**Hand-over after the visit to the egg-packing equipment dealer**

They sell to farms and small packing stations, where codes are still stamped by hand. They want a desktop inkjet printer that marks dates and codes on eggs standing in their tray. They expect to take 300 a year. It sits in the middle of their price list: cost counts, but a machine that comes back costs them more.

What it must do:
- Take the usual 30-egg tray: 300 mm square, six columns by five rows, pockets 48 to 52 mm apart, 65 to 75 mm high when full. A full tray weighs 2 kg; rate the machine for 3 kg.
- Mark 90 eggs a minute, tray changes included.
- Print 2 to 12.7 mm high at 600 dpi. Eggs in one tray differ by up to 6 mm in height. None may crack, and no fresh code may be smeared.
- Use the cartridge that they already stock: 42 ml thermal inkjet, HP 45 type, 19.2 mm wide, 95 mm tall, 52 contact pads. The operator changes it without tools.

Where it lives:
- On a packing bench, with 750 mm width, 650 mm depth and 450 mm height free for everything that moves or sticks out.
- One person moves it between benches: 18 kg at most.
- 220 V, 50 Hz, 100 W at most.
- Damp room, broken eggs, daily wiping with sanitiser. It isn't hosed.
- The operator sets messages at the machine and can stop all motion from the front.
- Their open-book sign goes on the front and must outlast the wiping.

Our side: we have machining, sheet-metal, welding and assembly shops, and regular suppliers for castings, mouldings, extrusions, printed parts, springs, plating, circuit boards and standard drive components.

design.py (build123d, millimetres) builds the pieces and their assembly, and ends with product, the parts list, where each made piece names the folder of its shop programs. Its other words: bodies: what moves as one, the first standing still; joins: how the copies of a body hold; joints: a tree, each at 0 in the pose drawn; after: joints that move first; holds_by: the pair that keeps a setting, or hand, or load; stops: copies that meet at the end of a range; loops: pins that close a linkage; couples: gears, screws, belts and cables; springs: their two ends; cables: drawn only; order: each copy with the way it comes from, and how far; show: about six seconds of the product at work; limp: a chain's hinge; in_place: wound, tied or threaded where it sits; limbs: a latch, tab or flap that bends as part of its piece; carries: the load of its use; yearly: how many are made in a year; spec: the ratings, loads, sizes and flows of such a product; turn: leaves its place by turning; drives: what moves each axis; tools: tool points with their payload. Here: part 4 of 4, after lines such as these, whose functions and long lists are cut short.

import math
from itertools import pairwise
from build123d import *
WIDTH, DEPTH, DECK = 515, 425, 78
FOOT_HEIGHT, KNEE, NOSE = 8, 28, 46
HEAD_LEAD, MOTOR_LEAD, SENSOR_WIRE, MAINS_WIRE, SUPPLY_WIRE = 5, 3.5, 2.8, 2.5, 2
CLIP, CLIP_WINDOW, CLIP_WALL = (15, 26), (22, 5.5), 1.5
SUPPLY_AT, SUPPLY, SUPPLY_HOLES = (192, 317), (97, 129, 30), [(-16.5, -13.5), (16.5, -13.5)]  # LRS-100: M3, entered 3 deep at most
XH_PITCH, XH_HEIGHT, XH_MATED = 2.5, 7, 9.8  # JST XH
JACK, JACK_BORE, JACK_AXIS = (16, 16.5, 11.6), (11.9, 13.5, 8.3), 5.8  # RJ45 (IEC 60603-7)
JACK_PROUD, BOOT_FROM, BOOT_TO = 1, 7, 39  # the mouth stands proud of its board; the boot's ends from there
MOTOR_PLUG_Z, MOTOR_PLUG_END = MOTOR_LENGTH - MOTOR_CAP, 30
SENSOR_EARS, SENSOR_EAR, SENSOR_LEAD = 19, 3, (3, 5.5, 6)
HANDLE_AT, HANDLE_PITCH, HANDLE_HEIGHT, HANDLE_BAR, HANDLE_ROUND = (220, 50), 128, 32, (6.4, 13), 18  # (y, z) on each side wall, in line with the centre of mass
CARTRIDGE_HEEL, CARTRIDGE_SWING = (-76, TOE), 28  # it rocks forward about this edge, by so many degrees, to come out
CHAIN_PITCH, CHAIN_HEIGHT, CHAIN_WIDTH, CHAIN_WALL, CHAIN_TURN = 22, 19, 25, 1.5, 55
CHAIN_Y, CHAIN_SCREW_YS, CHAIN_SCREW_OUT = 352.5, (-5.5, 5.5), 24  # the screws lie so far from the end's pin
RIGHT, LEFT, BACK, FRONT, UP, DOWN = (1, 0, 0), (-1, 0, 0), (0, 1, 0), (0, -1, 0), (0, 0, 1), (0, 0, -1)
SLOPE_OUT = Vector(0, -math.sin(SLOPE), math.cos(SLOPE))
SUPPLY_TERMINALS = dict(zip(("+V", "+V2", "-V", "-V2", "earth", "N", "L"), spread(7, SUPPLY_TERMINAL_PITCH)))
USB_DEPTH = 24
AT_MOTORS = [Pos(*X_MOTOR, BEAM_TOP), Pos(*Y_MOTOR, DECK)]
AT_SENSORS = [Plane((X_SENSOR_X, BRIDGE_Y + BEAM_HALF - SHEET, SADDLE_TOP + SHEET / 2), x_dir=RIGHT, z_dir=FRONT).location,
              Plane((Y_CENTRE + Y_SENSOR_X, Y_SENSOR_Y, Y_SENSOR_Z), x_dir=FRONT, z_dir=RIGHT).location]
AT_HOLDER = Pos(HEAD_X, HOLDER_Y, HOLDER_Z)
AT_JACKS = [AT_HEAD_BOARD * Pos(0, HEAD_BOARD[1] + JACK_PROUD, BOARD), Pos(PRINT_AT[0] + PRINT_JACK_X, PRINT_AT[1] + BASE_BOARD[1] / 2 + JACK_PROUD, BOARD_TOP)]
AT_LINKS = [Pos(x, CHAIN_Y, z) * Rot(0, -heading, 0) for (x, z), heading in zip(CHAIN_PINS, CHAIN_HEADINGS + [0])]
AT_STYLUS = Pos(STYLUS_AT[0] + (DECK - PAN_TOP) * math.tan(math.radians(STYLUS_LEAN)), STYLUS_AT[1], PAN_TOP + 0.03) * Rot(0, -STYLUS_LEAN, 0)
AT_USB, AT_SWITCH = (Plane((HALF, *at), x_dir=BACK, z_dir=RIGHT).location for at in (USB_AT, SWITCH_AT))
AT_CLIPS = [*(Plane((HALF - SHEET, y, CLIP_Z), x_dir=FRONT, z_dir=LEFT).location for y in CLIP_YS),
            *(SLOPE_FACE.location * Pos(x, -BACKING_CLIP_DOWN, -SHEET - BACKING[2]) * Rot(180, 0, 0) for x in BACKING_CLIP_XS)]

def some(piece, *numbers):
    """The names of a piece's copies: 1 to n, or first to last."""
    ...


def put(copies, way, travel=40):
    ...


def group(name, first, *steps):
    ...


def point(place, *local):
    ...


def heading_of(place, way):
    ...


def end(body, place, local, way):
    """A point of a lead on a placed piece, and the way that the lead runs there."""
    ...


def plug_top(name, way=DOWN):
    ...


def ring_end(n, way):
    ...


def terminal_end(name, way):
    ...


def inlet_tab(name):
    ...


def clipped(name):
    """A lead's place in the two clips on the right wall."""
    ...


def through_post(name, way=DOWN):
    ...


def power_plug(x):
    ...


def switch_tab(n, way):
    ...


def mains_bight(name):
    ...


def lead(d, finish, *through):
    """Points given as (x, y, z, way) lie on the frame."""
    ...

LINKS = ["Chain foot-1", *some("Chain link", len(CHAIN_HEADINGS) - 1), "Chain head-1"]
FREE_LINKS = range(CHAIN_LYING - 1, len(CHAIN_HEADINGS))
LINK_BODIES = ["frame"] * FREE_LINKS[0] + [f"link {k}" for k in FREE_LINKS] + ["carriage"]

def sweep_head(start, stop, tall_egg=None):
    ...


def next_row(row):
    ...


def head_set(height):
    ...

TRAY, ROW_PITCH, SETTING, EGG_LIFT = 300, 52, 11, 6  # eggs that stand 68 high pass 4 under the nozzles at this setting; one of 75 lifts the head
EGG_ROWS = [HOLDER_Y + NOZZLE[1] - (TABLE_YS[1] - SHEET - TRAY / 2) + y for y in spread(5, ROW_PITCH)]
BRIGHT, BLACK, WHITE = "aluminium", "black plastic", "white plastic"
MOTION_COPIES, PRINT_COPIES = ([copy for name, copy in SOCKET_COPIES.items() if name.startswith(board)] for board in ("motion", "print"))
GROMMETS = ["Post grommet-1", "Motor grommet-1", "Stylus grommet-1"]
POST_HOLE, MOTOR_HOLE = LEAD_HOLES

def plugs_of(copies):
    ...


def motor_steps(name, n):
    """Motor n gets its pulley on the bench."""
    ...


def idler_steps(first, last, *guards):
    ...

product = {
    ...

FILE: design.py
    # Rails: 220 V 50 Hz, 0.5 A, from the inlet through its fuse and switch to the supply.
    #   24 V, 4.5 A, from the supply through the stop switch, which cuts both drives, to the motion board (fused at 3 A), and on through the link lead to the print board.
    #   5 V, 1 A, from a converter on each board: for controller and sensors, and for screen and USB. 12 V, 3 A (fused at 2.5 A), and 3.3 V are made on the print board.
    # Earth: the inlet's wire has a stud of its own; from a second one straps lead to the bridge and the pan, and from the pan to the supply.
    # X and Y motor, 1.5 A a phase: a DRV8825 module each on the motion board, by the motor leads; the screen can disable both. No brakes, encoders or fans.
    # X and Y home sensor: inputs of the motion board, by their own leads. Screen and USB socket: the print board, by four-core leads.
    # Cartridge, 1.7 A in solid black: the head board, which gets 12 V and three RS-422 pairs from the print board by the yellow lead; its shield is a second return.
    # Clips hold the leads on the right wall, clear of the Y drive; the bights beyond let the pan swing open about its right edge. Ties at the chain's moving end are left out
    "cables": [
        lead(HEAD_LEAD, "#f5d41e plastic", end("head", AT_JACKS[0], (0, BOOT_TO, JACK_AXIS), BACK),
             ["head", [123.5, 250, 344], [-0.33, 0.25, 0.91]], ["carriage", [97, 284, 384], [-0.6, 0.8, 0]], ["carriage", [96, 314, 359], [0.5, 0.4, -0.77]],
             ["carriage", [131, 346, 296], [0.1, 0.2, -0.97]], ["carriage", [126, CHAIN_Y, 261], [-0.45, 0, -0.89]],
             *(end(LINK_BODIES[k], AT_LINKS[k], (CHAIN_PITCH / 2, 0, 0), LEFT) for k in (*reversed(FREE_LINKS), 1)),
             end("frame", AT_LINKS[0], (0, 0, 0), LEFT), (203, 338, 179, (0.55, -0.83, 0)), (219, 306, 179.5, (0.5, -0.86, -0.05)), (238, 288, 160, (0.3, -0.05, -1)),
             (241, 298, 115, (0, 0.2, -1)), *through_post("head"), (247, 279, 55, (0.25, -1, -0.05)), *clipped("head"),
             (238, 165, 54, (-0.5, -0.86, -0.1)), (221, 126, 38, (-0.15, -0.85, -0.5)), end("frame", AT_JACKS[1], (0, BOOT_TO, JACK_AXIS), FRONT)),
        lead(MOTOR_LEAD, "black rubber", end("frame", AT_MOTORS[0], (0, MOTOR_PLUG_END, MOTOR_PLUG_Z), BACK), (232, 353, 238, DOWN), (233, 348, 192, (0, -0.15, -1)),
             (234, 334, 176, (0.2, -1, -0.15)), (244, 319, 168, (0.45, -0.6, -0.65)), (246, 309, 130, (0, -0.1, -1)), *through_post("X motor"), (249, 287, 59, (0.15, -1, 0)), *clipped("X motor"),
             (233, 160, 56, LEFT), (216, 178, 49, (-0.1, 1, -0.3)), plug_top("motion X motor")),
        lead(MOTOR_LEAD, "black rubber", end("frame", AT_MOTORS[1], (0, MOTOR_PLUG_END, MOTOR_PLUG_Z), BACK), (*MOTOR_HOLE, 105, DOWN), (*MOTOR_HOLE, 73, DOWN),
             (195, 274, 58, RIGHT), (232, 274, 66, RIGHT), *clipped("Y motor"), (222, 152, 62, LEFT), (191, 177, 46, (-0.1, 1, -0.3)), plug_top("motion Y motor")),
        lead(SENSOR_WIRE, "grey plastic", end("frame", AT_SENSORS[0], SENSOR_LEAD, RIGHT), (222, 325, 200, (1, 0, -0.2)), (246, 325, 180, (0.45, -0.1, -1)),
             (250, 317, 150, (0, -0.3, -1)), (243.5, 311, 105, (-0.1, -0.1, -1)), *through_post("X home"), (247, 294, 63, (0.3, -1, 0)), *clipped("X home"),
             (246, 135, 60, (-0.2, -1, -0.1)), (230, 116, 54, (-1, 0, -0.3)), plug_top("motion X home")),
        lead(SENSOR_WIRE, "grey plastic", end("frame", AT_SENSORS[1], SENSOR_LEAD, RIGHT), (-185, 0, 40, (0.8, -0.6, 0.1)),
             *(end("frame", at, (0, 0, CLIP_WALL + SENSOR_WIRE / 2), RIGHT) for at in AT_CLIPS[2:]),
             (185, -10, 54, RIGHT), (208, 18, 57, BACK), (208, 100, 56, (-0.1, 1, -0.1)), plug_top("motion Y home")),
        lead(4.5, "grey plastic", plug_top("motion link", UP), (168, 106, 48, FRONT), (168, 69, 48, FRONT), plug_top("print link")),
        lead(3.5, "grey plastic", plug_top("screen", UP), (160, 122, 44, (0.7, 0.7, 0)), (180, 138, 54, RIGHT), (198, 115, 60, FRONT), (191, 66, 45, (-0.1, -1, -0.1)), plug_top("print screen")),
        lead(3.5, "black rubber", end("frame", AT_USB, (0, 0, -USB_DEPTH), DOWN), (216, 82, 56, FRONT), (216, 20, 44, FRONT), (226, 0, 44, (1, -0.1, 0)), plug_top("print USB")),
        *(lead(SUPPLY_WIRE, colour, terminal_end(name, UP), (SUPPLY_AT[0] + SUPPLY_TERMINALS[name], 360, 44, FRONT), (215, y, 45, (1, -0.5, 0)), *clipped(name), *rest)
          for name, colour, y, rest in (("+V", "red plastic", 284, [(245, 140, 42, FRONT), (228, 100, 38, FRONT), (226, 48, 54, FRONT), switch_tab(1, UP)]),
                                        ("-V", BLACK, 290, [(236, 146, 46, LEFT), (175, 160, 42, (-0.6, 0.8, 0)), power_plug(XH_PITCH / 2)]))),
        lead(SUPPLY_WIRE, "red plastic", switch_tab(0, DOWN), (190, 32, 52, (-1, 0.4, 0)), (156, 85, 42, BACK), (157, 178, 42, BACK), power_plug(-XH_PITCH / 2)),
        *(lead(MAINS_WIRE, colour, inlet_tab(name), *mains_bight(name), terminal_end(name, DOWN)) for name, colour in (("L", "brown plastic"), ("N", "blue plastic"))),
        lead(MAINS_WIRE, "green plastic", inlet_tab("earth"), (168, 386, 56, LEFT), (160, 402, 65, BACK), ring_end(1, LEFT)),
        lead(MAINS_WIRE, "green plastic", ring_end(2, RIGHT), (175, 416, 31, RIGHT), (229, 416, 31, RIGHT), (241, 406, 26, FRONT), (229, 396, 20, LEFT), (190, 413, 17, LEFT), ring_end(5, LEFT)),
        lead(MAINS_WIRE, "green plastic", ring_end(4, RIGHT), (186, 392, 16, RIGHT), (199, 394, 32, (0.15, 0, 1)), (201, 384, 42, FRONT), terminal_end("earth", DOWN)),
        lead(MAINS_WIRE, "green plastic", ring_end(3, RIGHT), (160, 405, 54, FRONT), (160, 380, 66, (0.4, -1, 0.3)), (200, 356, 72, (0.75, -0.65, 0)), (230, 317, 63, (0.65, -0.75, 0)),
             *through_post("earth", UP), ring_end(6, LEFT)),
    ],
    "order": [
        {"put": ["Shell-1"]},
        *({"put": some("Deck nut", n, n + 1), "path": [[0, 0, -10], [x, 0, 0], [0, 0, -70]]} for n, x in ((1, 20), (3, -20))),
        *({"put": some("Pan nut", n, n + 3), "path": [[0, 0, 10], [x, 0, 0], [0, 0, -30]]} for n, x in ((1, 20), (5, -20))),
        put(some("Hood nut", 3), DOWN),
        put("Handle-1", LEFT), put(some("Handle screw", 2), RIGHT), put("Handle-2", RIGHT), put(some("Handle screw", 3, 4), LEFT),
        put(some("Screen standoff", 4), UP), put(some("Earth stud", 2), BACK), put("Book backing-1", -SLOPE_OUT, 90),
        put(some("Cable clip", 2), LEFT, 20), put(some("Cable clip", 3, 4), -SLOPE_OUT, 90),
        put(GROMMETS, UP), put("Mains inlet-1", BACK), put(["USB socket-1", "Stop switch-1"], RIGHT),
        put(some("Stud nut", 2), FRONT), put(some("Ring terminal", 2), FRONT), put("Ring terminal-3", FRONT), put(some("Earth nut", 2), FRONT),
        group("screen", "Screen-1", put("Screen plug-1", DOWN)),
        {"put": ["@screen"], "path": [[0, 0, -8], [-25, 0, 0], [0, 0, -70]]}, put(some("Screen screw", 4), DOWN), put("Overlay-1", UP),
        group("front member", "Front member-1", put(some("Member nut", 2), DOWN), put("Home sensor-2", DOWN), put(some("Sensor screw", 3, 4), LEFT), put(some("Sensor nut", 3, 4), RIGHT)),
        group("rear member", "Rear member-1", put(some("Member nut", 3, 4), DOWN)),
        put("@front member", DOWN, 80), put("@rear member", DOWN, 80),
        group("Y guide", "Carrier-1", put(some("Clamp nut", 2), DOWN), put("Belt clamp-1", UP), put(some("Clamp screw", 2), UP),
              put(some("Bushing block", 4), UP), put(some("Bushing screw", 16), DOWN), put(some("Guide rod", 2), BACK, 230),
              *(step for piece in ("Y buffer", "Shaft support") for step in (put([f"{piece}-1", f"{piece}-3"], FRONT), put([f"{piece}-2", f"{piece}-4"], BACK))),
              put(some("Support clamp screw", 4), RIGHT)),
        put("@Y guide", DOWN, 80), put(some("Support bolt", 8), UP), put(some("Support nut", 8), DOWN, 70),
        *(group(f"riser {n}", f"Riser-{n}", put(some("Riser nut", 3 * n - 2, 3 * n), UP, 20), put(some("Table nut", 3 * n - 2, 3 * n), DOWN, 20)) for n in (1, 2)),
        put("@riser 1", UP, 60), put("@riser 2", UP, 60), put(some("Riser screw", 6), DOWN),
        {"put": ["Centre strip-1"], "path": [[0, 0, 1.6], [0, 420, 0]]}, put(some("Strip screw", 4), UP),
        motor_steps("Y motor", 2), put("@Y motor", UP), put(some("Motor screw", 3, 6), DOWN), *idler_steps(2, 5),
        {"put": ["Y belt-1"], "in_place": "threaded"},
        put("Motor hood-1", UP, 60), put(some("Hood screw", 3), UP),
        put("Table-1", UP), put(some("Table screw", 6), UP),
        motor_steps("X motor", 1),
        group("head board", "Head board-1", put(some("Board spacer", 3), BACK), put(["Jack-1", "Contact block-1"], FRONT)),
        group("cheek", "Cheek-1", put("Spring pin-1", LEFT)),
        group("shoe", "Shoe-1", put(some("Skid", 2), DOWN)),

        group("head", "Holder-1", put("Stop pin-1", BACK), put("Spring pin-2", RIGHT), put("Latch pin-1", LEFT), put(["Z block-1", "Z rail-1"], BACK), put(some("Holder screw", 4), FRONT, 90),
              put("@head board", LEFT), put(some("Head board screw", 3), FRONT, 90),
              {**put("Cartridge-1", FRONT, 80), "turn": {"at": point(AT_HOLDER, 0, *CARTRIDGE_HEEL), "axis": RIGHT, "angle": CARTRIDGE_SWING}}, put("Latch-1", LEFT),
              put("@cheek", LEFT), put(some("Cheek screw", 3), LEFT), put("@shoe", DOWN), put(some("Shoe screw", 4), DOWN)),
        group("head plate", "Head plate-1", put("@head", FRONT), put(some("Z rail screw", 3), BACK, 70),
              put(some("Slot bush", 2), BACK), put("Height stop-1", BACK), put(["Left anchor screw-1", "Right anchor screw-1"], BACK, 70),
              put(some("Spring post", 2), FRONT), put(some("Knurled nut", 2), FRONT), put("Left spring-1", LEFT), put("Right spring-1", RIGHT)),
        group("right post", "Right post-1", put(some("Post nut", 2), BACK, 20), put("Earth stud-4", RIGHT), put("Stud nut-4", LEFT), put("Ring terminal-6", LEFT), put("Earth nut-4", LEFT)),
        group("bracket", "Chain bracket-1", put(some("Chain nut", 3, 4), DOWN)),
        group("shelf", "Chain shelf-1", put(some("Chain nut", 2), DOWN)),
        group("bridge", "Beam-1", put(some("Beam nut", 4), BACK, 20), put(some("Beam nut", 5, 8), FRONT, 20),
              put("X rail-1", DOWN), put(some("X rail screw", 3), DOWN), put(some("X rail nut", 3), UP), put("X block-1", RIGHT, 150),
              put(["Rail stop-1", "Stop pad-1"], LEFT, 60), put(["Rail stop-2", "Stop pad-2"], RIGHT, 75), put(some("Rail stop screw", 2), DOWN),
              put("Home sensor-1", DOWN), put(some("Sensor screw", 2), BACK), put(some("Sensor nut", 2), FRONT, 10),
              group("saddle", "Saddle-1", put("Home flag-1", UP), put(some("Flag screw", 2), UP)), put("@saddle", DOWN), put(some("Saddle screw", 4), DOWN),
              put("@X motor", UP), put(some("Motor screw", 2), DOWN), put("Pulley guard-1", DOWN), put(some("Guard screw", 2), DOWN),
              *idler_steps(1, 1, "Idler guard-1"), {"put": ["X belt-1"], "in_place": "threaded"}, put("Pressure bar-1", DOWN), put(some("Bar screw", 2), FRONT),
              put("@head plate", DOWN, 140), put("@bracket", BACK, 60), put(some("Plate screw", 4), DOWN),
              put("Left post-1", LEFT, 50), put("@right post", RIGHT, 50), put(some("Post screw", 4), FRONT), put(some("Post screw", 5, 6), BACK)),
        put("@bridge", UP, 150), put(some("Post foot screw", 4), UP, 240),
        {"put": ["Cable cover-1"], "path": [[0, 0, 4], [-32, 0, 0], [0, 150, 0]]}, put(some("Cover screw", 2), FRONT),
        put("@shelf", BACK, 80), put(some("Shelf screw", 2), BACK),
        group("chain", LINKS[0], *({"put": [name], "in_place": "opened"} for name in LINKS[1:])), put("@chain", BACK), put(some("Chain screw", 4), UP),
        put(["Lead plug-1", "Lead boot-1"], UP),
        group("motion board", "Motion board-1", put(MOTION_COPIES, UP)), group("print board", "Print board-1", put([*PRINT_COPIES, "Jack-2"], UP)),
        group("splash wall", "Splash wall-1", put(some("Splash wall nut", 3), UP)),
        group("pan", "Pan-1", put(some("Foot nut", 4), UP),
              put([*some("Board standoff", 8), "Earth stud-3"], DOWN), put(some("Foot", 4), DOWN), put(some("Foot screw", 4), DOWN),
              put("@splash wall", UP), put(some("Splash wall screw", 3), DOWN),
              put("Supply-1", UP), put(some("Supply screw", 2), DOWN), put("Stud nut-3", UP), put("Ring terminal-4", UP), put("Ring terminal-5", UP), put("Earth nut-3", UP),
              put("@motion board", UP), put("@print board", UP), put(some("Board screw", 8), UP),
              put(plugs_of(MOTION_COPIES + PRINT_COPIES), UP), put(["Lead plug-2", "Lead boot-2"], BACK, 20)),
        put("@pan", DOWN), put(some("Pan screw", 8), DOWN),
        put("Stylus-1", heading_of(AT_STYLUS, UP), 80),
    ],
    "show": [
        {"move": {**head_set(SETTING), "Y": EGG_ROWS[0]}, "seconds": 0.5},
        *sweep_head(0, 7), *sweep_head(7, 0), next_row(1), *sweep_head(0, 7, tall_egg=3), *sweep_head(7, 0, tall_egg=3), next_row(2),
        {"move": {**head_set(0), "Y": 0}, "seconds": 0.8},
    ],
    "spec": {"grams": 14000, "size": [WIDTH + 2 * HANDLE_HEIGHT, DEPTH + NOSE, None], "volts": 220, "watts": 100},
}
